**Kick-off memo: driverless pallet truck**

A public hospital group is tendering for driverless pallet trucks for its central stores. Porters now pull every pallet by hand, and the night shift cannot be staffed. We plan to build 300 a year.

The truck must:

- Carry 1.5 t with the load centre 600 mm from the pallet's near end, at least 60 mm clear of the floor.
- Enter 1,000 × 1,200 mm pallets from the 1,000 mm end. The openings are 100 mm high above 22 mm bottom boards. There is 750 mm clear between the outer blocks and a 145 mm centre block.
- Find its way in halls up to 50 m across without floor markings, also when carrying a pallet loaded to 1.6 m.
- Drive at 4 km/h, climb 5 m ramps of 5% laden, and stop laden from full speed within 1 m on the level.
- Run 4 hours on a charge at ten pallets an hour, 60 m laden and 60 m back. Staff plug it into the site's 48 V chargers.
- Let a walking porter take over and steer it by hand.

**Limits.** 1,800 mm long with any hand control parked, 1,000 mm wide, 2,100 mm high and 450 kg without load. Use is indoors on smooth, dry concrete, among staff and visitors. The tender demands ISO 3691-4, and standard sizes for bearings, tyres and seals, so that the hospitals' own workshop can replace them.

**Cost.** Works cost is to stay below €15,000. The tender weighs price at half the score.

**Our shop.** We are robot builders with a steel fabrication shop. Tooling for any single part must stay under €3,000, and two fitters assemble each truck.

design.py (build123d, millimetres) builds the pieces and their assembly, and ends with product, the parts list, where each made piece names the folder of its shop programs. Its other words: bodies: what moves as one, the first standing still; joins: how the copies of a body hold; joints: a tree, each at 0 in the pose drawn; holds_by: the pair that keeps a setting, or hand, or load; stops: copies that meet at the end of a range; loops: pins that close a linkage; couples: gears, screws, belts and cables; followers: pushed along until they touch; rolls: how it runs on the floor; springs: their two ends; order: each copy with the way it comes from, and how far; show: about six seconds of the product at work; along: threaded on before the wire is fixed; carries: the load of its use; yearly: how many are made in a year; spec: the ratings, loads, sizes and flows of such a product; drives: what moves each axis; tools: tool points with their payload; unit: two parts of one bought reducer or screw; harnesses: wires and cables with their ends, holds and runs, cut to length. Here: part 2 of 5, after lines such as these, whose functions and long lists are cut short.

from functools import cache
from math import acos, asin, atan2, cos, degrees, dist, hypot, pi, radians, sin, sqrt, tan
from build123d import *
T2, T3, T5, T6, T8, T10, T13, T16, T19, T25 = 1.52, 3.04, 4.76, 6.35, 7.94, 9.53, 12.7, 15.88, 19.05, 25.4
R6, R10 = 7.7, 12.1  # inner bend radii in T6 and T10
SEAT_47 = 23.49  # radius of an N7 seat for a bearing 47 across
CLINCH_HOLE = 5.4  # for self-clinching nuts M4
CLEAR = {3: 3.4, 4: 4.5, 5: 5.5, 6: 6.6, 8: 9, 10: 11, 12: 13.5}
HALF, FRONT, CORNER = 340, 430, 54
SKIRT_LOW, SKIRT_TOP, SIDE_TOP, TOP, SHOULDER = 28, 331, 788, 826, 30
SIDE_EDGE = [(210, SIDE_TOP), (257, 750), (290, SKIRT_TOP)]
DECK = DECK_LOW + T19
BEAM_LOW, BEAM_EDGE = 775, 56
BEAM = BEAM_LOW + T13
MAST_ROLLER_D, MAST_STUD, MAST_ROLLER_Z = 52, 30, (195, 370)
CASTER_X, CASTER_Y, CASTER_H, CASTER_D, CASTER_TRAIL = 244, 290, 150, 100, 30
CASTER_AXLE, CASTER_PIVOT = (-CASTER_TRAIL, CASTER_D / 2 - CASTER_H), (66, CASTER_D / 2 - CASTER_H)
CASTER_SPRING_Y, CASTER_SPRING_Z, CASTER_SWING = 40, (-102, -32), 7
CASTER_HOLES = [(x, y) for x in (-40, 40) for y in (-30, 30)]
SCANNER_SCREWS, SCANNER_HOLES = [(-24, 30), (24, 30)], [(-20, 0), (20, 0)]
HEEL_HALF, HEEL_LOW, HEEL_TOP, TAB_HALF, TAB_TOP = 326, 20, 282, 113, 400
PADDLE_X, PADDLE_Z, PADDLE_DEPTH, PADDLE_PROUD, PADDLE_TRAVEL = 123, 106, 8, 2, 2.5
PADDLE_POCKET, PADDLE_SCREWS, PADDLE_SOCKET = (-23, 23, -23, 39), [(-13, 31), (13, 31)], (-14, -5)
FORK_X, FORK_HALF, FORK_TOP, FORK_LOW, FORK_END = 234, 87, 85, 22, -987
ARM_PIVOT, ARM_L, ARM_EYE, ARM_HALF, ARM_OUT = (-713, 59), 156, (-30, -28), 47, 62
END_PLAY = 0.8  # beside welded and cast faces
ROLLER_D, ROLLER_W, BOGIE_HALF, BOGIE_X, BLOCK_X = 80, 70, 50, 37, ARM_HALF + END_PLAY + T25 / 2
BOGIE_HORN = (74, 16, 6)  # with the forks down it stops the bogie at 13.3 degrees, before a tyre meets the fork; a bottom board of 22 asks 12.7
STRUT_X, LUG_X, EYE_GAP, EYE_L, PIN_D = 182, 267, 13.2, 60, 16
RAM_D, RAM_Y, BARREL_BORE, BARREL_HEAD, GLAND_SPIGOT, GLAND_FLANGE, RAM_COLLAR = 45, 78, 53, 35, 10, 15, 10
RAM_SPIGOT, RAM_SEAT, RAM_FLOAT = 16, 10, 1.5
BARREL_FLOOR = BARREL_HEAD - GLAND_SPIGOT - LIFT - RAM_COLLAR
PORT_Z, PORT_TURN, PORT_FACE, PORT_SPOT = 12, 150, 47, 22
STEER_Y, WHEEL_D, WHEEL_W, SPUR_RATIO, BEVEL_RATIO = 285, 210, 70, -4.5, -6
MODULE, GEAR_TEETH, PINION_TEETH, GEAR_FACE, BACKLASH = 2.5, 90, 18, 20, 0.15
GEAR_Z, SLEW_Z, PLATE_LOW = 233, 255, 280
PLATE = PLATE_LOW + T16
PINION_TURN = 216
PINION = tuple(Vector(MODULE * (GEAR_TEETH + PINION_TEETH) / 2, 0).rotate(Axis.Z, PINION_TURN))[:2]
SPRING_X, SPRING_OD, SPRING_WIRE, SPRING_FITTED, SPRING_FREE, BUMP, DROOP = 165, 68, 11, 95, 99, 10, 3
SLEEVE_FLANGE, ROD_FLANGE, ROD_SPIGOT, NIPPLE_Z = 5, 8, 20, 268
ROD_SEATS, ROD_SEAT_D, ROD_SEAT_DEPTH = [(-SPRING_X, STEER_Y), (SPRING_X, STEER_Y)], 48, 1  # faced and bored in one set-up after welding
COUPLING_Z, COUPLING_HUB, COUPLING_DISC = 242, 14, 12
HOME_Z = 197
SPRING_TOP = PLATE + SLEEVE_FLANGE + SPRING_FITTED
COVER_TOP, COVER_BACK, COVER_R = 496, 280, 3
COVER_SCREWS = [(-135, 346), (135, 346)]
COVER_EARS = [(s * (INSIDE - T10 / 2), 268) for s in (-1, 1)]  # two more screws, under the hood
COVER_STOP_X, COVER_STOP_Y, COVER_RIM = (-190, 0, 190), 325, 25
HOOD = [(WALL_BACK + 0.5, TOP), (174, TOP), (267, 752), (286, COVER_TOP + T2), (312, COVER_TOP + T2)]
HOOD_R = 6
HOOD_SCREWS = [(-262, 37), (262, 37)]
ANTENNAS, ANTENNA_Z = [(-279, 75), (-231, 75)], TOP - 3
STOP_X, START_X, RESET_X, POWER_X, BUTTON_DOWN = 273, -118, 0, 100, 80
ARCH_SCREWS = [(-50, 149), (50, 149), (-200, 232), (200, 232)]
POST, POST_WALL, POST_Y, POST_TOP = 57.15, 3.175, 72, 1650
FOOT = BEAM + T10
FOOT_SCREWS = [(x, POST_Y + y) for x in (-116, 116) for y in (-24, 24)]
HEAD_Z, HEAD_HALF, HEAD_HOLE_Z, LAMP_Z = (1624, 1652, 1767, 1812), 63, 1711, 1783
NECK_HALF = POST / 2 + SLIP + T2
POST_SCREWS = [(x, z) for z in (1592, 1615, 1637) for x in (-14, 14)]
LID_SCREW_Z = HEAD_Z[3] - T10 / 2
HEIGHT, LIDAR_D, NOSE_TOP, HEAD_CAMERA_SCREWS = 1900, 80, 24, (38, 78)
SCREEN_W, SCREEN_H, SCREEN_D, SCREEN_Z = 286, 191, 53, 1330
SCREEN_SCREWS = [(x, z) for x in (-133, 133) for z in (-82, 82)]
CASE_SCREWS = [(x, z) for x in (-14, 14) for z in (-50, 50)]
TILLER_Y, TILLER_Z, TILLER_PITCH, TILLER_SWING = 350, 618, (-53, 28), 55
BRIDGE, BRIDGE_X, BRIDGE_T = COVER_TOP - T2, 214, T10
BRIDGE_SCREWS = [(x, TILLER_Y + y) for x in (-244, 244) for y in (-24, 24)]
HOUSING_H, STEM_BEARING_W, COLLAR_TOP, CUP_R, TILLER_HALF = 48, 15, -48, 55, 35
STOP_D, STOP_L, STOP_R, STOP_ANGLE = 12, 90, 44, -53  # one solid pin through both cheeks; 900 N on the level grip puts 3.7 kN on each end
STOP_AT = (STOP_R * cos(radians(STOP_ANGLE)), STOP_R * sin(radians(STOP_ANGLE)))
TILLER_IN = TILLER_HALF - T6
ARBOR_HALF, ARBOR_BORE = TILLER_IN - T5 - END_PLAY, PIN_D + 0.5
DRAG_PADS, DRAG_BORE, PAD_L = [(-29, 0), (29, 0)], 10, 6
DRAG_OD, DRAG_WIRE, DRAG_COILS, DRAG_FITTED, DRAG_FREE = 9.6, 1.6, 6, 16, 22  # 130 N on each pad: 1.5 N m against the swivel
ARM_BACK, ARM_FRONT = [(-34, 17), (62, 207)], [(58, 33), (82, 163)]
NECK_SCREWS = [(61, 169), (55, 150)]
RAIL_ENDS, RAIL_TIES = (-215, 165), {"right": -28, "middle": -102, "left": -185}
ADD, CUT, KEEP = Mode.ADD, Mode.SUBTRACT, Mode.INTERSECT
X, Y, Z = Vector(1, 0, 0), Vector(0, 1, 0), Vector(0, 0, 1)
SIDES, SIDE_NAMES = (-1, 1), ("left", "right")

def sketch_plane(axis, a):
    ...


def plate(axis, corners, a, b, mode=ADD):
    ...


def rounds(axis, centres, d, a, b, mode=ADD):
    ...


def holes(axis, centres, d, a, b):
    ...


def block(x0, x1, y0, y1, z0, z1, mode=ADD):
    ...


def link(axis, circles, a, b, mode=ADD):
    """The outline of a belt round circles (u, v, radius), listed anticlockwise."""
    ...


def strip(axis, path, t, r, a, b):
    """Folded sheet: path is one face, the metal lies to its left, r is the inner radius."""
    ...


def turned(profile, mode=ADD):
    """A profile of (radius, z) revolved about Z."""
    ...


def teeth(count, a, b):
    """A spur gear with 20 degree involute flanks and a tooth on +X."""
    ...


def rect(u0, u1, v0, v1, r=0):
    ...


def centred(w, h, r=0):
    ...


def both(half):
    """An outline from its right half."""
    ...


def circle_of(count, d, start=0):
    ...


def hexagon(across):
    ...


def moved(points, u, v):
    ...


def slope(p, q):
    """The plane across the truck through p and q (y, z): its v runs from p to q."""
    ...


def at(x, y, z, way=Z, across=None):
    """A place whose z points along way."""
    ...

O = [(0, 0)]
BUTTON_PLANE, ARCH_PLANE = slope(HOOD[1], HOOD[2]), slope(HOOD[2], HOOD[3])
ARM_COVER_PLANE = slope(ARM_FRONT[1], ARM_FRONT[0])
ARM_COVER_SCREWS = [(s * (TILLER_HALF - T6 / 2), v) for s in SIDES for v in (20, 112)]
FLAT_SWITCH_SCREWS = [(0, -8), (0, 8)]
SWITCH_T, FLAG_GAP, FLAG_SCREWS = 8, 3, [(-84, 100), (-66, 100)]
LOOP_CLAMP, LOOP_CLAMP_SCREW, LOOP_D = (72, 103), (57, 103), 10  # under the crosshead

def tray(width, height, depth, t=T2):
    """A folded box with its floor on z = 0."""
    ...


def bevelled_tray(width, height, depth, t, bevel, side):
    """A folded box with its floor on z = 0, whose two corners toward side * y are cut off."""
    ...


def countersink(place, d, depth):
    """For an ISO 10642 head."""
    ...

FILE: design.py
@cache
def make_bogie_plate():
    end, (y, z, r) = BOGIE_HALF + 18, BOGIE_HORN
    with BuildPart() as part:
        plate("x", both([(end, -18, 12), (end, 6, 3), (y + r, 10, 3), (y + r, z + r, r)]), -T8 / 2, T8 / 2)
        holes("x", [(s * BOGIE_HALF, 0) for s in SIDES], 20, -T8, T8)
        holes("x", O, PIN_D + 2, -T8, T8)
        for s in SIDES:
            holes("y", O, 4, s * BOGIE_HALF, s * (BOGIE_HALF + 18))
    return part.part


def plain_pin(d, length):
    with BuildPart() as part:
        rounds("z", O, d, -length / 2, length / 2)
        chamfer(part.edges().filter_by(GeomType.CIRCLE), 1)
    return part.part


ARM_SHAFT, ROLLER_AXLE = (21.96, 2 * FORK_HALF - 6), (19.98, 2 * (BOGIE_X + T8))


@cache
def make_arm_shaft():
    return plain_pin(*ARM_SHAFT)


@cache
def make_roller_axle():
    return plain_pin(*ROLLER_AXLE)


STRUT_GRIP, LEVER_GRIP = T19 + 2 * T8 + 1, 2 * (EYE_GAP + T13)
PIN_PLAY, PIN_HEAD = 0.04, 19.5


def link_pin(grip):
    """A headed pin with the groove of a DIN 6799 clip 12; the head bears on z = 0."""
    r, groove, end = (PIN_D - PIN_PLAY) / 2, grip + END_PLAY, grip + 5
    with BuildPart() as part:
        turned([(0, -3), (PIN_HEAD / 2, -3), (PIN_HEAD / 2, 0), (r, 0), (r, end - 1), (r - 1, end), (0, end)])
        turned(rect(6, r, groove, groove + 1.35), CUT)
    return part.part


@cache
def make_strut_pin():
    return link_pin(STRUT_GRIP)


@cache
def make_lever_pin():
    return link_pin(LEVER_GRIP)


@cache
def make_arm_pin():
    return link_pin(2 * ARM_HALF)


@cache
def make_bogie_pin():
    return link_pin(2 * ARM_OUT)


# Lift cylinder; the barrel's origin is on the deck, the gland's on the barrel
G14 = 13.157  # port G1/4


@cache
def make_cylinder_barrel():
    r, low = BARREL_BORE / 2, BARREL_FLOOR - 13
    with BuildPart() as part:
        turned([(0, low), (30, low), (31, low + 1), (31, 0), (49, 0), (49, BARREL_HEAD), (r + 1, BARREL_HEAD), (r, BARREL_HEAD - 2), (r, BARREL_FLOOR), (0, BARREL_FLOOR)])
        holes("z", circle_of(4, 80, 45), CLEAR[8], 0, BARREL_HEAD)
        holes("x", [(0, PORT_Z)], G14, 0, 50)
        holes("x", [(0, PORT_Z)], PORT_SPOT, PORT_FACE, 50)  # spot face ISO 1179-1
    return part.part


GUIDE_SPAN = 50  # between the two guide rings, which hold the ram upright and off the gland's steel
GLAND_GROOVES = {"guide": (RAM_D / 2 + 1.5, 3, 12.7), "upper guide": (RAM_D / 2 + 1.5, 3 + GUIDE_SPAN, 12.7 + GUIDE_SPAN), "seal": (RAM_D / 2 + 4, 66, 72.3), "wiper": (RAM_D / 2 + 3, 77, 81)}
GLAND_TOP = 84


@cache
def make_cylinder_gland():
    r, bore = BARREL_BORE / 2 - 0.03, RAM_D / 2 + 0.15
    with BuildPart() as part:
        turned([(bore, -GLAND_SPIGOT), (r - 1, -GLAND_SPIGOT), (r, 1 - GLAND_SPIGOT), (r, 0), (49, 0), (49, GLAND_FLANGE), (32, GLAND_FLANGE), (32, GLAND_TOP - 1), (31, GLAND_TOP), (bore, GLAND_TOP)])
        for radius, a, b in GLAND_GROOVES.values():
            holes("z", O, 2 * radius, a, b)
        turned(rect(BARREL_BORE / 2 - 1.6, r, -7, -4.2), CUT)
        holes("z", circle_of(4, 80, 45), CLEAR[8], 0, GLAND_FLANGE)
    return part.part


RAM_L = TAB_TOP - RAM_SEAT - DECK - BARREL_FLOOR
RAM_TOP = TAB_TOP + T25 + RAM_FLOAT


@cache
def make_ram():  # its collar meets the gland at full lift; its spigot floats in the crosshead, so that only the rollers guide the carriage
    r, collar, spigot, top = RAM_D / 2 - 0.02, RAM_D / 2 + 2, RAM_SPIGOT / 2, RAM_TOP - DECK - BARREL_FLOOR
    with BuildPart() as part:
        turned([(0, 0), (collar, 0), (collar, RAM_COLLAR), (r, RAM_COLLAR), (r, RAM_L - 4), (r - 1.5, RAM_L), (spigot, RAM_L), (spigot, top - 0.5), (spigot - 0.5, top), (0, top)])
        holes("z", O, 8, top - 20, top)
    return part.part


# Drive unit; the plate's origin is on the steering axis
SLEW_OUTER, SLEW_INNER = circle_of(12, 187, 15), circle_of(12, 112, 15)  # hole circles of RU148
GEAR_SCREWS = SLEW_INNER[2:-2]
MOTOR_SCREWS, STEER_SCREWS = circle_of(4, 145, 45), circle_of(4, 70, 45)
MOTOR_PILOT, STEER_PILOT, SLEEVE_D = 95, 50, 38
RING_PINS = circle_of(3, 216.1, 18)  # they centre the slewing bearing under the motor


@cache
def make_drive_plate():
    with BuildPart() as part:
        link("z", [(SPRING_X, 0, 36), (0, 0, 110), (-SPRING_X, 0, 36), (*PINION, 48), (0, 0, 110)], 0, T16)
        holes("z", O, MOTOR_PILOT, 0, T16)
        holes("z", [PINION], STEER_PILOT, 0, T16)
        holes("z", [(s * SPRING_X, 0) for s in SIDES], SLEEVE_D, 0, T16)
        holes("z", SLEW_OUTER, CLEAR[8], 0, T16)
        holes("z", RING_PINS, 6, 0, T16)
        holes("z", MOTOR_SCREWS, 8, 0, T16)
        holes("z", moved(circle_of(4, 70, 45 + PINION_TURN), *PINION), 5, 0, T16)
    return part.part


GEAR_HUB = SLEW_Z - GEAR_Z


@cache
def make_steering_gear():
    with BuildPart() as part:
        teeth(GEAR_TEETH, 0, GEAR_FACE)
        turned([(0, GEAR_FACE), (70, GEAR_FACE), (70, GEAR_HUB), (44.97, GEAR_HUB), (44.97, GEAR_HUB + 4), (44, GEAR_HUB + 5), (0, GEAR_HUB + 5)])
        holes("z", O, 50, 0, GEAR_HUB + 5)
        holes("z", GEAR_SCREWS, CLEAR[8], 0, GEAR_HUB)
    return part.part


PINION_BORE, PINION_KEY, PINION_FACE = 14, (5, 9.3), 24


@cache
def make_steering_pinion():
    with BuildPart() as part:
        teeth(PINION_TEETH, 0, PINION_FACE)
        holes("z", O, PINION_BORE, 0, PINION_FACE)
        block(0, PINION_KEY[1], -PINION_KEY[0] / 2, PINION_KEY[0] / 2, 0, PINION_FACE, CUT)  # keyway DIN 6885
    return part.part


@cache
def make_guide_rod():  # its spigot takes the force of braking and its flange the moment
    top, r, spigot, low = SPRING_TOP - DECK, 12.35, ROD_SPIGOT / 2 - 0.02, 2 - T19
    with BuildPart() as part:
        turned([(0, low), (spigot - 1, low), (spigot, low + 1), (spigot, -ROD_SEAT_DEPTH), (22.5, -ROD_SEAT_DEPTH), (23, 0.5 - ROD_SEAT_DEPTH), (23, ROD_FLANGE), (r + 1, ROD_FLANGE), (r, ROD_FLANGE + 1), (r, top - 1), (r - 1, top), (0, top)])
        holes("z", O, 12, low, low + 36)
        holes("z", O, 10, top - 37, top)
        holes("x", [(0, ROD_FLANGE / 2)], 4, 15, 23)  # for a pin spanner
    return part.part


@cache
def make_guide_sleeve():  # its ends are the stops of the suspension
    low, high, r = DECK + ROD_FLANGE + DROOP - PLATE, SPRING_TOP - BUMP - PLATE, SLEEVE_D / 2
    with BuildPart() as part:
        turned([(12.5, low + 1.5), (14, low), (r - 1, low), (r - 1, -T16 - 1), (r + 0.025, -T16 + 1), (r + 0.025, 0), (SPRING_OD / 2, 0), (SPRING_OD / 2, SLEEVE_FLANGE), (21, SLEEVE_FLANGE), (21, high - 1), (20, high), (12.5, high)])
        holes("y", [(0, NIPPLE_Z - PLATE)], 6, 0, r)
    return part.part


@cache
def make_spring_cap():
    return ring(CLEAR[10], SPRING_OD + 2, T8)


@cache
def make_suspension_spring():
    return ring(SPRING_OD - 2 * SPRING_WIRE, SPRING_OD, SPRING_FITTED)


# Covers
@cache
def make_hood():
    half, top = HALF - T2, HALF - SHOULDER
    drop = SHOULDER * dist(HOOD[1], HOOD[2]) / (HOOD[1][1] - HOOD[2][1])
    with BuildPart() as part:
        strip("x", HOOD[::-1], T2, HOOD_R, -half, half)
        for s in SIDES:
            block(s * (top - 5), s * HALF, 0, HOOD[1][0], TOP - 5, TOP + 1, CUT)
            plate(BUTTON_PLANE, [(s * (top - 5), -8), (s * (top - 5), 4), (s * (top + 2), 4), (s * half, drop - 2), (s * HALF, drop - 2), (s * HALF, -8)], -6, 1, CUT)
        strip("y", both([(HALF - 0.4, TOP - SHOULDER + 0.4), (top, TOP)]), T2, HOOD_R, HOOD[0][0], HOOD[1][0] - 4)
        for s in SIDES:
            shoulder = Plane((s * top, 0, TOP), x_dir=(s, 0, -1), z_dir=(1, 0, s))
            reach = (SHOULDER - 0.4) * sqrt(2)
            plate(shoulder, [(5, HOOD[1][0] - 5), (reach, HOOD[1][0] - 5), (reach, HOOD[1][0] + 34), (5, HOOD[1][0] + 1)], -s * T2, 0)
        plate("z", rect(-101, 101, 0, POST_Y + 36, 4), TOP - 5, TOP + 1, CUT)
        plate(ARCH_PLANE, both([(222, 290), (222, 246), (190, 246), (172, 158, 40)]), -10, 40, CUT)
        holes(ARCH_PLANE, ARCH_SCREWS, CLINCH_HOLE, -5, 0)
        holes(BUTTON_PLANE, [(x, BUTTON_DOWN) for x in (-STOP_X, START_X, RESET_X, POWER_X, STOP_X)], 22.3, -5, 0)  # IEC 60947-5-1 panel holes
        holes("z", ANTENNAS, 12, TOP - 5, TOP)
        holes("z", HOOD_SCREWS, CLEAR[5], TOP - 5, TOP)
    return part.part


@cache
def make_antenna_bracket():  # the antennas stay on the chassis when the hood is lifted off
    with BuildPart() as part:
        strip("x", [(88, ANTENNA_Z), (BEAM_EDGE, ANTENNA_Z), (BEAM_EDGE, BEAM_LOW)], T2, T2, ANTENNAS[0][0] - 12, ANTENNAS[1][0] + 12)
        holes("z", ANTENNAS, 6.5, ANTENNA_Z - T2, ANTENNA_Z)  # SMA bulkhead holes
    return part.part


@cache
def make_hood_cheek():
    top = TOP - SHOULDER - 0.8
    with BuildPart() as part:
        plate("x", [(HOOD[0][0], top), (212.7, top), (*HOOD[2], HOOD_R + T2), (285.4, COVER_TOP + 9), (290, COVER_TOP + 0.3), (277.8, COVER_TOP + 0.3), *moved(SIDE_EDGE[1::-1], 0.7, 0.5), (HOOD[0][0], SIDE_TOP + 0.5)], -T2 / 2, T2 / 2)
    return part.part


@cache
def make_service_hatch():
    with BuildPart() as part:
        plate("z", both([(219, 255), (196, 140, 55)]), 0, T2)
        holes("z", ARCH_SCREWS, 5, 0, T2)
    return part.part


@cache
def make_button_plate():
    with BuildPart() as part:
        plate("z", rect(START_X - 30, POWER_X + 30, BUTTON_DOWN - 30, BUTTON_DOWN + 28, 10), 0, T2)
        holes("z", [(x, BUTTON_DOWN) for x in (START_X, RESET_X, POWER_X)], 22.3, 0, T2)
    return part.part


@cache
def make_drive_cover():
    rim = both([(HALF, COVER_BACK), (HALF, FRONT - CORNER), (HALF - CORNER, FRONT)])
    bend, low = COVER_R + T2, SKIRT_TOP + 1 - COVER_TOP
    mitre = (bend + 1) * tan(pi / 8)
    with BuildPart() as part:
        plate("z", both([(HALF - bend - 1, COVER_BACK), (HALF - bend - 1, FRONT - CORNER - mitre), (HALF - CORNER - mitre, FRONT - bend - 1)]), COVER_TOP - T2, COVER_TOP)
        for k, (p, q) in enumerate(zip(rim, rim[1:])):
            along, length = (Vector(q) - Vector(p)).normalized(), dist(p, q)
            first, last = k == 0, k == 4
            strip(Plane((*p, COVER_TOP), x_dir=Z.cross(along), z_dir=along), [(bend + 1, 0), (0, 0), (0, -bend - 1)], T2, COVER_R, 0 if first else mitre + 0.3, length - (0 if last else mitre + 0.3))
            start = [(0, -bend - 1), (0, -30), (11, low, 5)] if first else [(0.7, -bend - 1), (0.7, low)]
            end = [(length - 11, low, 5), (length, -30), (length, -bend - 1)] if last else [(length - 0.7, low), (length - 0.7, -bend - 1)]
            plate(Plane((*p, COVER_TOP), x_dir=along, z_dir=along.cross(Z)), start + end, -T2, 0)
        link("z", [(0, TILLER_Y, 35), (0, COVER_BACK - 10, 35)], BRIDGE, COVER_TOP, CUT)  # open to the back, so that it comes off with the tiller in place
        for s, (x, y) in zip(SIDES, COVER_EARS):
            plate("z", [(x + s * 4.3, COVER_BACK), (x + s * 4.3, y - 8, 4), (x - s * 13, y - 8, 4), (x - s * 13, COVER_BACK)], BRIDGE, COVER_TOP)
        holes("z", COVER_SCREWS + COVER_EARS, CLEAR[5], BRIDGE, COVER_TOP)
    return part.part


@cache
def make_cover_frame():  # welded inside the drive cover: it backs the four corner seams, which are then filled and ground, and ties the lower edges
    mitre, low, high = T2 * tan(pi / 8), SKIRT_TOP + 1, COVER_TOP - 8
    with BuildPart() as part:
        strip("z", both([(HALF - T2, COVER_BACK + 18), (HALF - T2, FRONT - CORNER - mitre), (HALF - CORNER - mitre, FRONT - T2)]), T3, T3, low, high)
        plate("y", rect(CORNER + 24 - HALF, HALF - CORNER - 24, low + COVER_RIM, high + 20, 10), FRONT - 10, FRONT, CUT)
        plate("x", rect(COVER_BACK, FRONT - CORNER - 24, low + COVER_RIM, high + 20, 10), -HALF, HALF, CUT)
    return part.part


@cache
def make_cover_stop():  # stands up inside the skirt and takes a push on the drive cover's lower edge
    with BuildPart() as part:
        plate("z", centred(40, 40, 3), 0, T5)
    return part.part


@cache
def make_cover_lug():  # lies flat on the shell, so that the battery and the drives pass it
    with BuildPart() as part:
        plate("x", rect(-8, 8, -40, 0, 2), -T10 / 2, T10 / 2)
        holes("z", O, 4, -12, 0)
    return part.part


# Post, head and screen; their origin is on the post's axis
@cache
def make_post():
    with BuildPart() as part:
        plate("z", centred(POST, POST, 5), FOOT, POST_TOP)
        plate("z", centred(POST - 2 * POST_WALL, POST - 2 * POST_WALL, 5 - POST_WALL), FOOT, POST_TOP, CUT)
        holes("y", POST_SCREWS, CLEAR[4], -POST, POST)
        holes("y", moved(CASE_SCREWS, 0, SCREEN_Z), 7, 0, POST)
        holes("y", [(0, SCREEN_Z)], 24, 0, POST)
    return part.part


@cache
def make_post_foot():
    with BuildPart() as part:
        plate("z", centred(264, 84, 8), BEAM, FOOT)
        plate("z", centred(46, 46, 10), BEAM, FOOT, CUT)
        holes("z", moved(FOOT_SCREWS, 0, -POST_Y), CLEAR[8], BEAM, FOOT)
    return part.part


@cache
def make_post_brace():
    with BuildPart() as part:
        strip("y", [(POST / 2, 966), (POST / 2, 872), (93, 843), (93, FOOT)], T5, T5, -32, 32)
        fillet(part.edges().filter_by(Axis.X).group_by(Axis.Z)[-1], 8)
    return part.part


@cache
def make_nut_plate():
    with BuildPart() as part:
        plate("y", rect(-22, 22, POST_SCREWS[0][1] - 10, POST_TOP - 2, 3), POST / 2 - POST_WALL - T6, POST / 2 - POST_WALL)
        holes("y", POST_SCREWS, 4, 0, POST)
    return part.part


def head_facet(inset):
    """One face of the flared head, toward +y; inset narrows it to fit between its neighbours."""
    path = [(NECK_HALF, HEAD_Z[0]), (NECK_HALF, HEAD_Z[1]), (HEAD_HALF, HEAD_Z[2]), (HEAD_HALF, HEAD_Z[3])]
    flare, length, neck, wide = slope(path[1], path[2]), dist(path[1], path[2]), NECK_HALF - inset, HEAD_HALF - inset
    with BuildPart() as part:
        strip("x", path, T2, T2, -wide, wide)
        for s in SIDES:
            plate(flare, [(s * neck, -40), (s * neck, 1), (s * (wide - 0.4), length - 1), (s * (wide + 1), length - 1), (s * (wide + 1), -40)], -20, 20, CUT)
        holes(flare, [(0, length * (HEAD_HOLE_Z - HEAD_Z[1]) / (HEAD_Z[2] - HEAD_Z[1]))], 25, -5, 5)
        holes("y", [(0, LID_SCREW_Z)], CLEAR[4], 0, HEAD_HALF)
    return part.part


@cache
def make_head_front():
    with BuildPart() as part:
        add(head_facet(0))
        holes("y", POST_SCREWS[4:] + [(s * 20, LAMP_Z) for s in SIDES], CLEAR[4], 0, HEAD_HALF)
        holes("y", [(0, LAMP_Z)], 20, 0, HEAD_HALF)
        plate("y", rect(-11, 11, HEAD_Z[3] - 5, HEAD_Z[3] + 5, 2), 0, HEAD_HALF, CUT)
    return part.part


@cache
def make_head_back():
    with BuildPart() as part:
        add(head_facet(0))
        holes("y", POST_SCREWS[4:], CLEAR[4], 0, HEAD_HALF)
        holes("y", [(0, LAMP_Z)], 9, 0, HEAD_HALF)
    return part.part


@cache
def make_head_side():
    with BuildPart() as part:
        add(head_facet(T2 + 0.05))
        holes("y", [(0, LAMP_Z)], 12.5, 0, HEAD_HALF)
        holes(slope((NECK_HALF, HEAD_Z[1]), (HEAD_HALF, HEAD_Z[2])), [(0, 15), (0, 108)], 4.2, -5, 5)
    return part.part


LIDAR_SCREWS = circle_of(4, 62, 45)


@cache
def make_head_lid():
    half = HEAD_HALF - T2
    with BuildPart() as part:
        plate("z", centred(2 * half, 2 * half, 2), HEAD_Z[3] - T10, HEAD_Z[3])
        holes("z", O, 36, HEAD_Z[2], HEAD_Z[3])
        holes("z", LIDAR_SCREWS, CLEAR[5], HEAD_Z[2], HEAD_Z[3])
        for axis, s in (("x", -1), ("x", 1), ("y", -1)):
            holes(axis, [(0, LID_SCREW_Z)], 4, s * (half - 8), s * half)
    return part.part


NOSE_BOX = (56, 98, 44)


@cache
def make_camera_nose():
    with BuildPart() as part:
        add(bevelled_tray(*NOSE_BOX, T2, 10, -1))
        plate("x", rect(-14, 43, 15, 39, 3), -NOSE_BOX[0], NOSE_BOX[0], CUT)
        holes("z", [(0, NOSE_BOX[1] / 2 - y) for y in HEAD_CAMERA_SCREWS], CLEAR[4], 0, T2)
        holes("y", [(0, NOSE_TOP)], 20, 0, NOSE_BOX[1])
        holes("y", [(s * 20, NOSE_TOP) for s in SIDES], CLINCH_HOLE, 0, NOSE_BOX[1])
    return part.part


@cache
def make_screen_case():
    with BuildPart() as part:
        add(tray(SCREEN_W, SCREEN_H, SCREEN_D))
        holes("z", CASE_SCREWS, 11, 0, T2)
        holes("z", O, 24, 0, T2)
    return part.part


@cache
def make_screen_plate():  # stiffens the floor of the case
    with BuildPart() as part:
        plate("z", centred(SCREEN_W - 38, SCREEN_H - 12, 6), 0, T5)
        holes("z", CASE_SCREWS, CLEAR[5], 0, T5)
        holes("z", O, 36, 0, T5)
    return part.part


@cache
def make_screen_pillar():
    length = SCREEN_D - T2 - 2
    with BuildPart() as part:
        turned([(0, 0), (5, 0), (5, length - 0.5), (4.5, length), (0, length)])
        holes("z", O, 4, length - 10, length)
    return part.part


@cache
def make_screen_bezel():
    with BuildPart() as part:
        plate("z", centred(SCREEN_W, SCREEN_H, 2), 0, T3)
        plate("z", centred(238, 156, 2), 0, T3, CUT)
        holes("z", SCREEN_SCREWS, CLEAR[4], 0, T3)
    return part.part


# Tiller
HOUSING_SCREWS, SENSOR_SCREWS = circle_of(4, 57.5, 45), [(-38, 0), (38, 0)]
SWING_R, SWING_PIN, SWING_GROOVE = 29, 6, 7.938
SWING_PINS, SWING_DEPTH = [(0, -SWING_R), (0, SWING_R)], 17
SWING_SLOT = TILLER_SWING - degrees((SWING_GROOVE - SWING_PIN) / 2 / SWING_R)


def arc_slot(axis, radius, start, end, width, a, b):
    plane, way = sketch_plane(axis, a)
    with BuildSketch(plane) as sketch:
        with BuildLine(mode=Mode.PRIVATE):
            middle = CenterArc((0, 0), radius, start, end - start)
        SlotArc(middle, width)
    extrude(sketch.sketch, b - a, dir=way, mode=CUT)


@cache
def make_tiller_bridge():
    with BuildPart() as part:
        strip("y", both([(BRIDGE_X + 44, DECK + BRIDGE_T), (BRIDGE_X, DECK + BRIDGE_T), (BRIDGE_X, BRIDGE)]), BRIDGE_T, R10, TILLER_Y - 40, TILLER_Y + 40)
        plate("z", moved(both([(60, -62, 20), (170, -40), (170, 40), (60, 62, 20)]), 0, TILLER_Y), BRIDGE - BRIDGE_T, BRIDGE)
        holes("z", BRIDGE_SCREWS, 10, DECK, DECK + BRIDGE_T)
        holes("z", [(0, TILLER_Y)], 40, BRIDGE - BRIDGE_T, BRIDGE)
        holes("z", moved(HOUSING_SCREWS, 0, TILLER_Y), CLEAR[5], BRIDGE - BRIDGE_T, BRIDGE)
        holes("z", COVER_SCREWS + moved(SENSOR_SCREWS, 0, TILLER_Y), 4, BRIDGE - BRIDGE_T, BRIDGE)
    return part.part


@cache
def make_stem_housing():  # seats for two taper roller bearings 32005, back to back
    low, high = STEM_BEARING_W, HOUSING_H - STEM_BEARING_W
    with BuildPart() as part:
        turned([(24, 0), (34, 0), (34, HOUSING_H), (24, HOUSING_H), (SEAT_47, HOUSING_H - 0.5), (SEAT_47, high), (20.5, high), (20.5, low), (SEAT_47, low), (SEAT_47, 0.5)])
        holes("z", HOUSING_SCREWS, 5, 0, 13)
        holes("z", SWING_PINS, SWING_PIN, HOUSING_H - SWING_DEPTH, HOUSING_H)
    return part.part


STEM_SEAT = BRIDGE + HOUSING_H - TILLER_Z
STEM_BORE, STEM_END = 17, BRIDGE - 34 - TILLER_Z
SWITCH_X = 22.5
SWITCH_SCREWS = [(s * SWITCH_X, y) for s in SIDES for y in (-10, 10)]


@cache
def make_bearing_spacer():  # sets the bearings' end play
    return ring(25.2, 31, HOUSING_H - 2 * STEM_BEARING_W)


@cache
def make_tiller_stem():
    bore, clip = STEM_BORE / 2, STEM_SEAT - HOUSING_H
    with BuildPart() as part:
        turned([(bore, STEM_END), (11.5, STEM_END), (12.49, STEM_END + 1), (12.49, STEM_SEAT), (15.5, STEM_SEAT), (15.5, STEM_SEAT + 1), (41, STEM_SEAT + 1), (42, STEM_SEAT + 2), (42, COLLAR_TOP), (bore, COLLAR_TOP)])
        turned(rect(11.95, 13, clip - 1.4, clip - 0.1), CUT)  # groove DIN 471
        for s in SIDES:
            arc_slot("z", SWING_R, 90 * s - SWING_SLOT, 90 * s + SWING_SLOT, SWING_GROOVE, STEM_SEAT + 1, STEM_SEAT + 8)
        holes("z", SWITCH_SCREWS, 3, COLLAR_TOP - 9, COLLAR_TOP)
        holes("z", [SPRING_LEGS[0][:2]], 4.5, COLLAR_TOP - 7, COLLAR_TOP)
        holes("z", DRAG_PADS, DRAG_BORE, STEM_SEAT, STEM_SEAT + PAD_L + DRAG_FITTED)
    return part.part


@cache
def make_drag_pad():
    with BuildPart() as part:
        rounds("z", O, DRAG_BORE - 0.2, 0, PAD_L)
        chamfer(part.edges().filter_by(GeomType.CIRCLE), 0.3)
    return part.part


@cache
def make_drag_spring():
    return ring(DRAG_OD - 2 * DRAG_WIRE, DRAG_OD, DRAG_FITTED)


CUP_RIM = [(-60, -1.5), (60, 35.5), (60, COLLAR_TOP), (-60, COLLAR_TOP)]
STOP_PLANE = Plane((0, *STOP_AT), x_dir=X, z_dir=(0, *STOP_AT))


@cache
def make_clevis_cheek():
    with BuildPart() as part:
        rounds("x", O, 2 * CUP_R, -T8 / 2, T8 / 2)
        plate("x", CUP_RIM, -T8, T8, KEEP)
        rounds("x", O, 44, -T8 / 2, T8 / 2)
        holes("x", O, PIN_D, -T8, T8)
        holes("x", [STOP_AT], STOP_D, -T8, T8)
        holes(STOP_PLANE, O, 4, 0, CUP_R - STOP_R)  # a set screw locks the stop pin
    return part.part


@cache
def make_clevis_cup():
    half = TILLER_IN - 0.6
    with BuildPart() as part:
        rounds("x", O, 2 * CUP_R, -half, half)
        holes("x", O, 2 * CUP_R - 8, -half, half)
        block(-half, half, -26.5, 26.5, COLLAR_TOP, COLLAR_TOP + 4)
        plate("x", CUP_RIM, -half, half, KEEP)
        block(-9, -6, 0, 4, COLLAR_TOP + 4, COLLAR_TOP + 14)  # tie post
        block(-11, -6, -1, 5, COLLAR_TOP + 14, COLLAR_TOP + 16)
        holes("z", [(0.5, 2)], 12, COLLAR_TOP, COLLAR_TOP + 4)
        holes("z", [SPRING_LEGS[0][:2]], 5, COLLAR_TOP, COLLAR_TOP + 4)
        holes("z", SWITCH_SCREWS, CLEAR[3], COLLAR_TOP, COLLAR_TOP + 4)
    return part.part


@cache
def make_tiller_side():
    upper, lower = (STOP_ANGLE - pitch for pitch in TILLER_PITCH[::-1])
    with BuildPart() as part:
        rounds("x", O, 2 * CUP_R - 1, -T6 / 2, T6 / 2)
        plate("x", [(0, 0), (70, 0), (70, 70)], -T6, T6, KEEP)
        rounds("x", O, 76, -T6 / 2, T6 / 2)
        plate("x", [(0, 0), (-28, -25), (-14, -44, 8), (4, -46.5)], -T6 / 2, T6 / 2)  # horn of the upper stop
        plate("x", [*ARM_BACK, *ARM_FRONT[::-1], (40, 28), (0, 0)], -T6 / 2, T6 / 2)
        holes("x", O, PIN_D, -T6, T6)
        holes("x", NECK_SCREWS, CLEAR[5], -T6, T6)
        holes("x", [(29, 63), (15, 65)], 6.5, -T6, T6)
        arc_slot("x", STOP_R, upper + 0.25, lower - 0.25, STOP_D + 0.4, -T6, T6)
        holes(ARM_COVER_PLANE, [(0, v) for _, v in ARM_COVER_SCREWS[:2]], 3, -8, 0)
    return part.part


@cache
def make_tiller_back():
    with BuildPart() as part:
        strip("x", [(60.2, 203.4), (-41.5, 2.2), (-36.5, -17)], T3, 6, -TILLER_IN, TILLER_IN)
    return part.part


@cache
def make_tiller_cam():
    with BuildPart() as part:
        link("x", [(0, 0, 18), (0, -7, 14)], -T5 / 2, T5 / 2)
        holes("x", O, PIN_D + 0.2, -T5, T5)
    return part.part


@cache
def make_tiller_cover():
    with BuildPart() as part:
        plate("z", rect(-TILLER_HALF - 0.5, TILLER_HALF + 0.5, 2, dist(*ARM_FRONT), 1.5), 0, T2)
        holes("z", ARM_COVER_SCREWS, CLEAR[3], 0, T2)
    return part.part


@cache
def make_friction_washer():  # keeps the arm off the cheek
    return ring(PIN_D + 0.3, 40, 1)


@cache
def make_spring_arbor():
    return ring(ARBOR_BORE, 27, 2 * ARBOR_HALF)


CLEVIS_HALF = TILLER_HALF + 1.5 + T8  # a washer and 0.5 of play on each side
TILLER_PIN_L = 2 * CLEVIS_HALF + 0.5


@cache
def make_tiller_pin():  # longer than the clevis is wide, so that its screw leaves the arm free
    r, end = (PIN_D - PIN_PLAY) / 2, TILLER_PIN_L
    with BuildPart() as part:
        turned([(0, -3), (12, -3), (12, 0), (r, 0), (r, end - 1), (r - 1, end), (0, end)])
        holes("z", O, 8, end - 17, end)
    return part.part


# Standard parts
@cache
def ring(bore, outside, length):
    with BuildPart() as part:
        turned(rect(bore / 2, outside / 2, 0, length))
    return part.part

@cache
def make_screw(kind, d, length):
    r = d / 2
    cap, button = {3: 2.75, 4: 3.5, 5: 4.25, 6: 5, 8: 6.5, 10: 8, 12: 9}[d], {3: 2.85, 4: 3.8, 5: 4.75, 6: 5.25, 8: 7, 10: 8.75, 12: 10.5}[d]
    head, key = {"ISO4762": ([(r, 0), (cap, 0), (cap, 0.9 * d), (0.9 * cap, d)], 0.8 * d), "ISO7380": ([(r, 0), (button, 0), (button, 0.1 * d), (0.8 * button, 0.33 * d), (0.42 * button, 0.55 * d)], 0.6 * d),
                 "ISO10642": ([(r, -0.62 * d), (1.12 * d, 0)], 0.6 * d), "ISO4026": ([(r, 0)], 0.5 * d)}[kind]
    top = head[-1][1]
    with BuildPart() as part:
        turned([(0, -length), (r - 0.5, -length), (r, 0.5 - length), *head, (0, top)])
        plate("z", hexagon(key), top - 0.4 * d, top, CUT)
    return part.part


@cache
def make_nut(d, across, height):
    with BuildPart() as part:
        plate("z", hexagon(across), 0, height)
        holes("z", O, d, 0, height)
    return part.part


@cache
def make_stud(d, a, b):
    with BuildPart() as part:
        rounds("z", O, d, a, b)
        chamfer(part.edges().filter_by(GeomType.CIRCLE), 0.4)
    return part.part


@cache
def make_pillar(stud, thread, across, length):
    with BuildPart() as part:
        plate("z", hexagon(across), 0, length)
        rounds("z", O, stud, -1.5 * stud, 0)
        holes("z", O, thread, length - 8, length)
    return part.part


@cache
def make_clinch_nut():
    with BuildPart() as part:
        turned([(2, -0.9), (2.7, -0.9), (2.7, 0), (3.95, 0), (3.95, 2), (2, 2)])
    return part.part


@cache
def make_rivet_nut():
    with BuildPart() as part:
        turned([(2.5, -10), (3.5, -10), (3.5, 0), (5, 0), (5, 1), (2.7, 1), (2.7, -4), (2.5, -4)])
    return part.part


@cache
def make_clip(bore, outside, t, mouth):
    with BuildPart() as part:
        add(ring(bore, outside, t))
        plate("z", [(0, 0), (outside, -mouth), (outside, mouth)], 0, t, CUT)
    return part.part


@cache
def make_gland_insert(groove):
    radius, a, b = GLAND_GROOVES[groove]
    with BuildPart() as part:
        lip = 0 if groove == "guide" else 0.6
        turned([(RAM_D / 2 - lip, a), (radius, a), (radius, b), (RAM_D / 2, b)])
        if groove == "guide":
            block(0, radius, -1.5, 1.5, a, b, CUT)
        else:
            turned([(RAM_D / 2 + 0.8, a), (radius - 0.8, a), ((RAM_D / 2 + radius) / 2, a + 0.6 * (b - a))], CUT)
    return part.part


@cache
def make_gland_ring():
    with BuildPart() as part:
        Torus(BARREL_BORE / 2 - 0.8, 1)  # as stretched on its groove
    return part.part


@cache
def make_grommet(hole, t):
    r = hole / 2
    with BuildPart() as part:
        turned([(r - 2, -2), (r + 3, -2), (r + 3, 0), (r, 0), (r, t), (r + 0.7, t), (r - 0.5, t + 2), (r - 2, t + 2)])
    return part.part


@cache
def make_grease_nipple():
    with BuildPart() as part:
        turned([(0, -5), (3, -5), (3, 0), (2.4, 3), (2.4, 6), (3.25, 7.5), (2, 10), (0, 10)])
        plate("z", hexagon(7), 0, 3)
    return part.part


@cache
def make_tie_mount():
    with BuildPart() as part:
        plate("z", centred(19, 19, 2), 0, 1.2)
        block(-4, 4, -5, 5, 1.2, 4.5)
        block(-2.5, 2.5, -5, 5, 1.2, 3, CUT)
    return part.part


@cache
def make_tie_bridge():
    with BuildPart() as part:
        plate("y", both([(9, 0), (9, 3), (5, 4.5, 4)]), -4, 4)
        block(-2.5, 2.5, -4, 4, 0, 2.2, CUT)
    return part.part


@cache
def make_loop_clamp():
    ear, middle = LOOP_CLAMP_SCREW[0] - LOOP_CLAMP[0], LOOP_D / 2 + 2.5
    with BuildPart() as part:
        rounds("y", [(0, middle)], 2 * middle, -6, 6)
        plate("z", [(0, -6), (0, 6), (ear - 6, 6, 5), (ear - 6, -6, 5)], 0, 2)
        holes("y", [(0, middle)], LOOP_D, -6, 6)
        holes("z", [(ear, 0)], CLEAR[5], 0, 2)
    return part.part


@cache
def make_cable_gland():
    with BuildPart() as part:
        turned([(0, -6), (6, -6), (6, 0), (7, 0), (7, 17, 4), (0, 17)])
        plate("z", hexagon(15), 0, 4)
        plate("z", hexagon(15), 7, 13)
        holes("z", O, 3.5, 0, 17)
        holes("z", O, 7, -6, 9)
    return part.part


@cache
def make_edge_trim():
    with BuildPart() as part:
        plate("x", [(-1.5, 6), (-1.5, -1.5, 2), (T2 + 1.5, -1.5, 2), (T2 + 1.5, 6), (T2, 6), (T2, 0), (0, 0), (0, 6)], RAIL_ENDS[0], 60)
    return part.part


# Bought units of the running gear
def wheel_tyre(inside, d, w):
    with BuildPart() as part:
        turned([(inside / 2, -w / 2), (d / 2, -w / 2, 4), (d / 2, w / 2, 4), (inside / 2, w / 2)])
    return part.part


@cache
def make_roller_tyre():
    return wheel_tyre(58, ROLLER_D, ROLLER_W)


@cache
def make_roller_hub():  # seats for two bearings 6204
    w = ROLLER_W / 2
    with BuildPart() as part:
        turned([(SEAT_47, -w), (29, -w), (29, w), (SEAT_47, w), (SEAT_47, w - 14), (20.5, w - 14), (20.5, 14 - w), (SEAT_47, 14 - w)])
    return part.part


@cache
def make_drive_tyre():
    return wheel_tyre(170, WHEEL_D, WHEEL_W)


WHEEL_SCREWS = circle_of(5, 70)


@cache
def make_drive_rim():
    w = WHEEL_W / 2
    with BuildPart() as part:
        turned([(22.5, -2), (77, -2, 5), (77, -w), (85, -w), (85, w), (77, w), (77, 10, 5), (22.5, 10)])
        holes("z", WHEEL_SCREWS, CLEAR[10], -2, 10)
    return part.part


LAY_X, SPUR_Z, CROWN_X = 55, (218, 230), (64, 72)


@cache
def make_gearbox():
    axle = WHEEL_D / 2
    with BuildPart() as part:
        link("z", [(0, 0, 92), (LAY_X, 0, 50)], WHEEL_D + 5, GEAR_Z)
        rounds("z", O, 49.94, GEAR_Z, GEAR_Z + 8)
        link("x", [(0, axle, 60), (0, 180, 44)], 40, 84)
        block(40, 80, -44, 44, 180, WHEEL_D + 6)
        rounds("x", [(0, axle)], 96, 26, 90)
        block(-10, 10, 80, 125, WHEEL_D + 7, GEAR_Z - 1)
        block(-10, 10, 112, 122.5, HOME_Z - 17, WHEEL_D + 7)
        holes("x", [(0, axle)], 40.1, 26, 76)
        holes("x", [(0, axle)], 108, CROWN_X[0] - 0.1, CROWN_X[1] + 0.1)
        holes("z", [(LAY_X, 0)], 17.1, axle + 36, SPUR_Z[0])
        link("z", [(0, 0, 11), (LAY_X, 0, 46)], SPUR_Z[0] - 0.1, SPUR_Z[1] + 0.1, CUT)
        holes("z", O, 32.1, SPUR_Z[1], GEAR_Z + 8)
        holes("z", O, 42, GEAR_Z + 0.9, GEAR_Z + 5.1)
        holes("z", GEAR_SCREWS, 8, GEAR_Z - 15, GEAR_Z)
    return part.part


@cache
def make_gearbox_output():
    with BuildPart() as part:
        turned([(0, 0), (21.5, 0), (22.45, 1), (22.45, 10), (46, 10), (46, 25.7), (20, 25.7), (20, 75.7), (0, 75.7)])
        rounds("z", O, 106, *CROWN_X)
        holes("z", WHEEL_SCREWS, 10, 10, 25.7)
    return part.part


@cache
def make_gearbox_layshaft():
    with BuildPart() as part:
        rounds("z", O, 17, WHEEL_D / 2 + 37, SPUR_Z[0])
        rounds("z", O, 89.6, *SPUR_Z)
    return part.part


@cache
def make_gearbox_input():
    with BuildPart() as part:
        rounds("z", O, 20, SPUR_Z[0], GEAR_Z)
        rounds("z", O, 32, SPUR_Z[1] + 1, COUPLING_Z)
        rounds("z", O, 41, GEAR_Z + 1, GEAR_Z + 5)
        rounds("z", O, 19, COUPLING_Z, COUPLING_Z + COUPLING_HUB)
        block(0, 12, -3, 3, COUPLING_Z, COUPLING_Z + COUPLING_HUB - 0.5)
    return part.part


@cache
def make_coupling_hub():
    with BuildPart() as part:
        rounds("z", O, 38, 0, COUPLING_HUB + 5)
        for s in SIDES:
            block(s * 5, s * 20, -20, 20, COUPLING_HUB, COUPLING_HUB + 5, CUT)
        holes("z", O, 19.04, 0, COUPLING_HUB + 5)
        block(0, 12.3, -3.02, 3.02, 0, COUPLING_HUB, CUT)  # keyway DIN 6885
        holes("y", [(0, COUPLING_HUB / 2)], 4, 0, 19)
    return part.part


@cache
def make_coupling_disc():
    with BuildPart() as part:
        add(ring(21, 38, COUPLING_DISC))
        block(-5.02, 5.02, -20, 20, 0, 5.1, CUT)
        block(-20, 20, -5.02, 5.02, COUPLING_DISC - 5.1, COUPLING_DISC, CUT)
    return part.part


MOTOR_L = 112


@cache
def make_traction_stator():
    with BuildPart() as part:
        plate("z", centred(124, 124, 12), 0, 12)
        rounds("z", O, MOTOR_PILOT - 0.05, -4, 0)
        rounds("z", O, 120, 12, MOTOR_L)
        block(50, 84, -26, 26, 62, 104)
        holes("z", O, 71, 16, MOTOR_L - 14)
        holes("z", O, 19.1, -4, MOTOR_L)
        holes("z", MOTOR_SCREWS, CLEAR[8], 0, 12)
    return part.part


@cache
def make_traction_rotor():
    with BuildPart() as part:
        rounds("z", O, 19, -35, MOTOR_L + 44)
        rounds("z", O, 70, 16.3, MOTOR_L - 14.3)
        rounds("z", O, 76, MOTOR_L + 6, MOTOR_L + 12)
        block(0, 12, -3, 3, -27, -7)
    return part.part


@cache
def make_traction_brake():
    with BuildPart() as part:
        turned([(9.6, 0), (48, 0), (48, 30), (46, 32), (9.6, 32), (9.6, 12.2), (39, 12.2), (39, 5.8), (9.6, 5.8)])
    return part.part


@cache
def make_traction_encoder():
    with BuildPart() as part:
        turned([(9.6, 0), (26, 0), (26, 20, 3), (0, 20), (0, 14), (9.6, 14)])
    return part.part


@cache
def make_slewing_inner():
    with BuildPart() as part:
        turned([(45, 0), (73.9, 0), (73.9, 7.5), (78.9, 12.5), (73.9, 17.5), (73.9, 24), (45, 24)])
        holes("z", SLEW_INNER, CLEAR[8], 0, 24)
        holes("z", SLEW_INNER, 14, 15, 24)
    return part.part


@cache
def make_slewing_outer():
    with BuildPart() as part:
        turned([(74, 1), (105, 1), (105, 25), (74, 25), (74, 17.5), (79, 12.5), (74, 7.5)])
        holes("z", SLEW_OUTER, 8, 1, 25)
    return part.part


FLANGE_SCREWS, REDUCER_NOSE = circle_of(4, 70), 39
MOTOR_FLANGE = [(*corner, 6) for corner in circle_of(4, 85)]


@cache
def make_steering_reducer():
    with BuildPart() as part:
        plate("z", centred(62, 62, 5), 0, 8)
        rounds("z", O, STEER_PILOT - 0.05, -T16, 0)
        rounds("z", O, STEER_PILOT - 2, -REDUCER_NOSE, -T16)
        rounds("z", O, 58, 8, 70)
        plate("z", MOTOR_FLANGE, 70, 78)
        holes("z", FLANGE_SCREWS, 4, 70, 78)
        holes("z", O, 20.1, -REDUCER_NOSE, 28)
        holes("z", O, 46, 27.9, 52.1)
        holes("z", O, 26.1, 52, 78)
        holes("z", STEER_SCREWS, CLEAR[5], 0, 8)
    return part.part


PINION_LOW = GEAR_Z - 2


@cache
def make_steering_output():
    low = PINION_LOW - PLATE
    with BuildPart() as part:
        rounds("z", O, 20, low + PINION_FACE, 28)
        rounds("z", O, 45, 28, 47.9)
        holes("z", O, 12.4, 33, 48)
        rounds("z", O, PINION_BORE - 0.02, low + 1, low + PINION_FACE)
        block(0, 9, -2.48, 2.48, low + 3, low + PINION_FACE - 2)
        holes("z", O, 5, low, low + 17)
    return part.part


@cache
def make_steering_input():
    with BuildPart() as part:
        turned([(0, 34), (6, 34), (6, 48), (17, 48), (17, 52), (13, 52), (13, 76), (7.02, 76), (7.02, 54), (0, 54)])
        block(0, 9.3, -2.52, 2.52, 54, 76, CUT)
    return part.part


@cache
def make_steering_stator():
    with BuildPart() as part:
        turned([(7.05, 0), (29, 0), (29, 76), (26, 78), (26, 100, 3), (0, 100), (0, 88), (7.05, 88), (7.05, 66), (16.5, 66), (16.5, 14), (7.05, 14)])
        plate("z", MOTOR_FLANGE, 0, 6)
        holes("z", FLANGE_SCREWS, CLEAR[4], 0, 6)
        holes("z", O, 14.1, 0, 6)
    return part.part


@cache
def make_steering_rotor():
    with BuildPart() as part:
        rounds("z", O, 14, -23, 86)
        block(0, 9, -2.5, 2.5, -21, -4)
        rounds("z", O, 32, 14.3, 65.7)
    return part.part


@cache
def make_caster_plate():
    with BuildPart() as part:
        plate("z", centred(104, 84, 8), -5, 0)
        rounds("z", O, 70, -13, -5)
        rounds("z", O, 20, -25, -13)
        holes("z", CASTER_HOLES, CLEAR[8], -5, 0)
    return part.part


@cache
def make_caster_fork():  # the arm lies on the bar below it, and meets the two lugs at the end of its travel
    y, z = CASTER_PIVOT
    bump = z + 12 / cos(radians(CASTER_SWING)) + (y - 20) * tan(radians(CASTER_SWING))
    with BuildPart() as part:
        rounds("z", O, 74, -27, -13.1)
        block(-31, 31, 0, 58, CASTER_SPRING_Z[1], -20)
        block(-31, 31, 28, 44, z - 18, z - 12)
        for s in SIDES:
            plate("x", [(0, -20), (58, -20), (y + 12, z + 8, 10), (y + 12, z - 18, 12), (26, z - 18), (14, z + 30)], s * 26.3, s * 31)
            block(s * 21.2, s * 31, 20, 28, bump, bump + 8)
        rounds("x", [CASTER_PIVOT], 12, -32, 32)
        rounds("z", [(0, CASTER_SPRING_Y)], 15, CASTER_SPRING_Z[1] - 8, CASTER_SPRING_Z[1])
        holes("z", O, 20.1, -25.1, -13)
    return part.part


@cache
def make_caster_arm():
    with BuildPart() as part:
        for s in SIDES:
            link("x", [(*CASTER_AXLE, 12), (*CASTER_PIVOT, 12)], s * 21, s * 26)
        block(-21, 21, 23, 60, CASTER_PIVOT[1] - 12, CASTER_SPRING_Z[0])
        rounds("z", [(0, CASTER_SPRING_Y)], 15, CASTER_SPRING_Z[0], CASTER_SPRING_Z[0] + 4)
        rounds("x", [CASTER_PIVOT], 18, -21, 21)
        rounds("x", [CASTER_AXLE], 15, -30, 30)
        holes("x", [CASTER_PIVOT], 12.1, -26, 26)
    return part.part


@cache
def make_caster_wheel():
    with BuildPart() as part:
        turned([(7.55, -20.8), (16, -20.8), (20, -10), (36, -10), (38, -19), (CASTER_D / 2, -19, 5), (CASTER_D / 2, 19, 5), (38, 19), (36, 10), (20, 10), (16, 20.8), (7.55, 20.8)])
    return part.part


@cache
def make_mast_roller_stud():
    with BuildPart() as part:
        turned([(0, -MAST_STUD), (10, -MAST_STUD), (10, 0), (18, 0), (18, 5.9), (12, 5.9), (12, 26.1), (18, 26.1), (18, 28), (0, 28)])
        plate("z", hexagon(10), 20, 28, CUT)
    return part.part


@cache
def make_power_unit():
    with BuildPart() as part:
        plate("z", centred(104, 104, 4), -25, 25)
        turned([(0, -158), (50, -158, 12), (50, -25), (0, -25)])
        turned([(0, 25), (42, 25), (42, 145, 8), (0, 145)])
        block(-22, 22, 36, 70, 75, 120)
        rounds("x", [(-26, 0)], 34, 52, 92)
        block(69, 83, -35, -17, 10, 24)
        rounds("x", [(24, 0)], 19, 52, 70)
        holes("y", [(s * 41, 0) for s in SIDES], 8, 36, 52)
    return part.part


@cache
def make_port_elbow():
    with BuildPart() as part:
        rounds("x", O, G14, -11, 0)
        plate("x", hexagon(19), 0, 6)
        rounds("x", O, 16, 6, 24)
        rounds("z", [(16, 0)], 14, 0, 11)
        holes("x", O, 6, -11, 18)
        holes("z", [(16, 0)], 5, 0, 11)
    return part.part


# Bought sensors and controls
@cache
def make_lidar_base():
    with BuildPart() as part:
        rounds("z", O, LIDAR_D, 0, 46)
        plate("z", rect(-34, 34, -46, 0, 4), 0, 31)
        holes("z", LIDAR_SCREWS, 5, 0, 9)
    return part.part


@cache
def make_lidar_window():
    return ring(LIDAR_D - 6, LIDAR_D, HEIGHT - HEAD_Z[3] - 48)


@cache
def make_lidar_socket():
    with BuildPart() as part:
        plate("z", hexagon(18), 0, 4)
        rounds("z", O, 15, 4, 12)
        holes("z", O, 8, 6, 12)
    return part.part


@cache
def make_scanner():
    with BuildPart() as part:
        plate("z", centred(56, 56, 10), 0, 16)
        turned([(0, 16), (26, 16), (24, 42, 4), (0, 42)])
        holes("z", SCANNER_HOLES, 4, 0, 9)
    return part.part


@cache
def make_corner_scanner():
    with BuildPart() as part:
        plate("z", centred(60, 60, 6), 0, 48)
        turned([(0, 48), (27, 48), (22, 77, 4), (0, 77)])
        holes("z", SCANNER_HOLES, 4, 0, 9)
    return part.part


LENSES = [(-30, 0), (-10, 0), (16, 0), (4, 0)]


@cache
def make_camera():
    with BuildPart() as part:
        plate("z", centred(84, 26, 4), 0, 24)
        holes("z", [(s * 20, 0) for s in SIDES], 4, 0, 10)
    return part.part


@cache
def make_camera_lenses():
    with BuildPart() as part:
        rounds("z", LENSES[:2], 16, 0, 1.5)
        rounds("z", LENSES[3:], 7, 0, 1.5)
        plate("z", moved(centred(12, 24, 5), *LENSES[2]), 0, 1.5)
        block(LENSES[0][0], LENSES[2][0], -2, 2, 0, 0.6)
    return part.part


@cache
def make_head_camera():
    with BuildPart() as part:
        plate("z", centred(26, 62, 4), -44, 0)
        rounds("z", [(0, y) for y in (-18, 0, 18)], 12, -45, -44)
        holes("z", [(0, s * 20) for s in SIDES], 4, -10, 0)
    return part.part


@cache
def make_side_lamp():
    with BuildPart() as part:
        plate("z", centred(48, 30, 2), 0, 21)
        plate("z", centred(24, 8, 3), 17, 21, CUT)
        rounds("z", O, 12, -10, 0)
    return part.part


@cache
def make_monitor():
    with BuildPart() as part:
        plate("z", centred(SCREEN_W - 6, SCREEN_H - 6, 3), -2, 0)
        plate("z", centred(248, 164, 3), -24, -2)
        holes("z", SCREEN_SCREWS, CLEAR[4], -2, 0)
    return part.part


@cache
def make_pallet_switch():  # it lies below the heel's face, so that the pallet stops on steel
    u0, u1, v0, v1 = PADDLE_POCKET
    with BuildPart() as part:
        plate("z", rect(u0 + 1, u1 - 1, v0 + 1, v1 - 1, 4), 0, PADDLE_DEPTH - 0.3)
        block(u0, u1, v0, -v0, 6, PADDLE_DEPTH, CUT)
        holes("z", O, 10.1, 1, 6)
        plate("z", centred(14.1, 14.1), 1, 2 + PADDLE_TRAVEL, CUT)
        for screw in PADDLE_SCREWS:
            countersink(at(*screw, PADDLE_DEPTH - 0.3), 3, PADDLE_DEPTH)
    return part.part


@cache
def make_pallet_flap():
    with BuildPart() as part:
        plate("z", centred(44, 44, 4), 6 + PADDLE_TRAVEL, PADDLE_DEPTH + PADDLE_PROUD)
        rounds("z", O, 10, 1 + PADDLE_TRAVEL, 6 + PADDLE_TRAVEL)
        plate("z", centred(14, 14), 1 + PADDLE_TRAVEL, 2 + PADDLE_TRAVEL)
    return part.part


@cache
def make_stroke_switch():
    with BuildPart() as part:
        plate("z", centred(26, 26, 2), 0, SWITCH_T)
        holes("z", FLAT_SWITCH_SCREWS, CLEAR[3], 0, SWITCH_T)
        turned(rect(4, 4.5, SWITCH_T - 0.2, SWITCH_T), CUT)  # marks the sensing face
    return part.part


@cache
def make_button(d, height):
    with BuildPart() as part:
        turned([(0, -16), (11, -16), (11, 0), (d / 2, 0), (d / 2, 0.3 * height, 2), (0.36 * d, 0.4 * height), (0.36 * d, 0.6 * height), (0.47 * d, 0.65 * height), (0.47 * d, height, 3), (0, height + 1)])
    return part.part


@cache
def make_contact_block():
    with BuildPart() as part:
        rounds("z", O, 30, -16, 0)
        plate("z", centred(30, 28, 3), -40, -16)
        holes("z", O, 22, -16, 0)
    return part.part


@cache
def make_antenna():
    with BuildPart() as part:
        turned([(0, -10), (3, -10), (3, 0), (4.5, 0), (4.5, 11), (2.5, 55, 2), (0, 55)])
    return part.part


@cache
def make_charging_socket():
    with BuildPart() as part:
        turned([(0, -36), (15, -36), (15, 0), (20, 0), (20, 4, 1), (12, 4), (12, -14), (0, -14)])
    return part.part
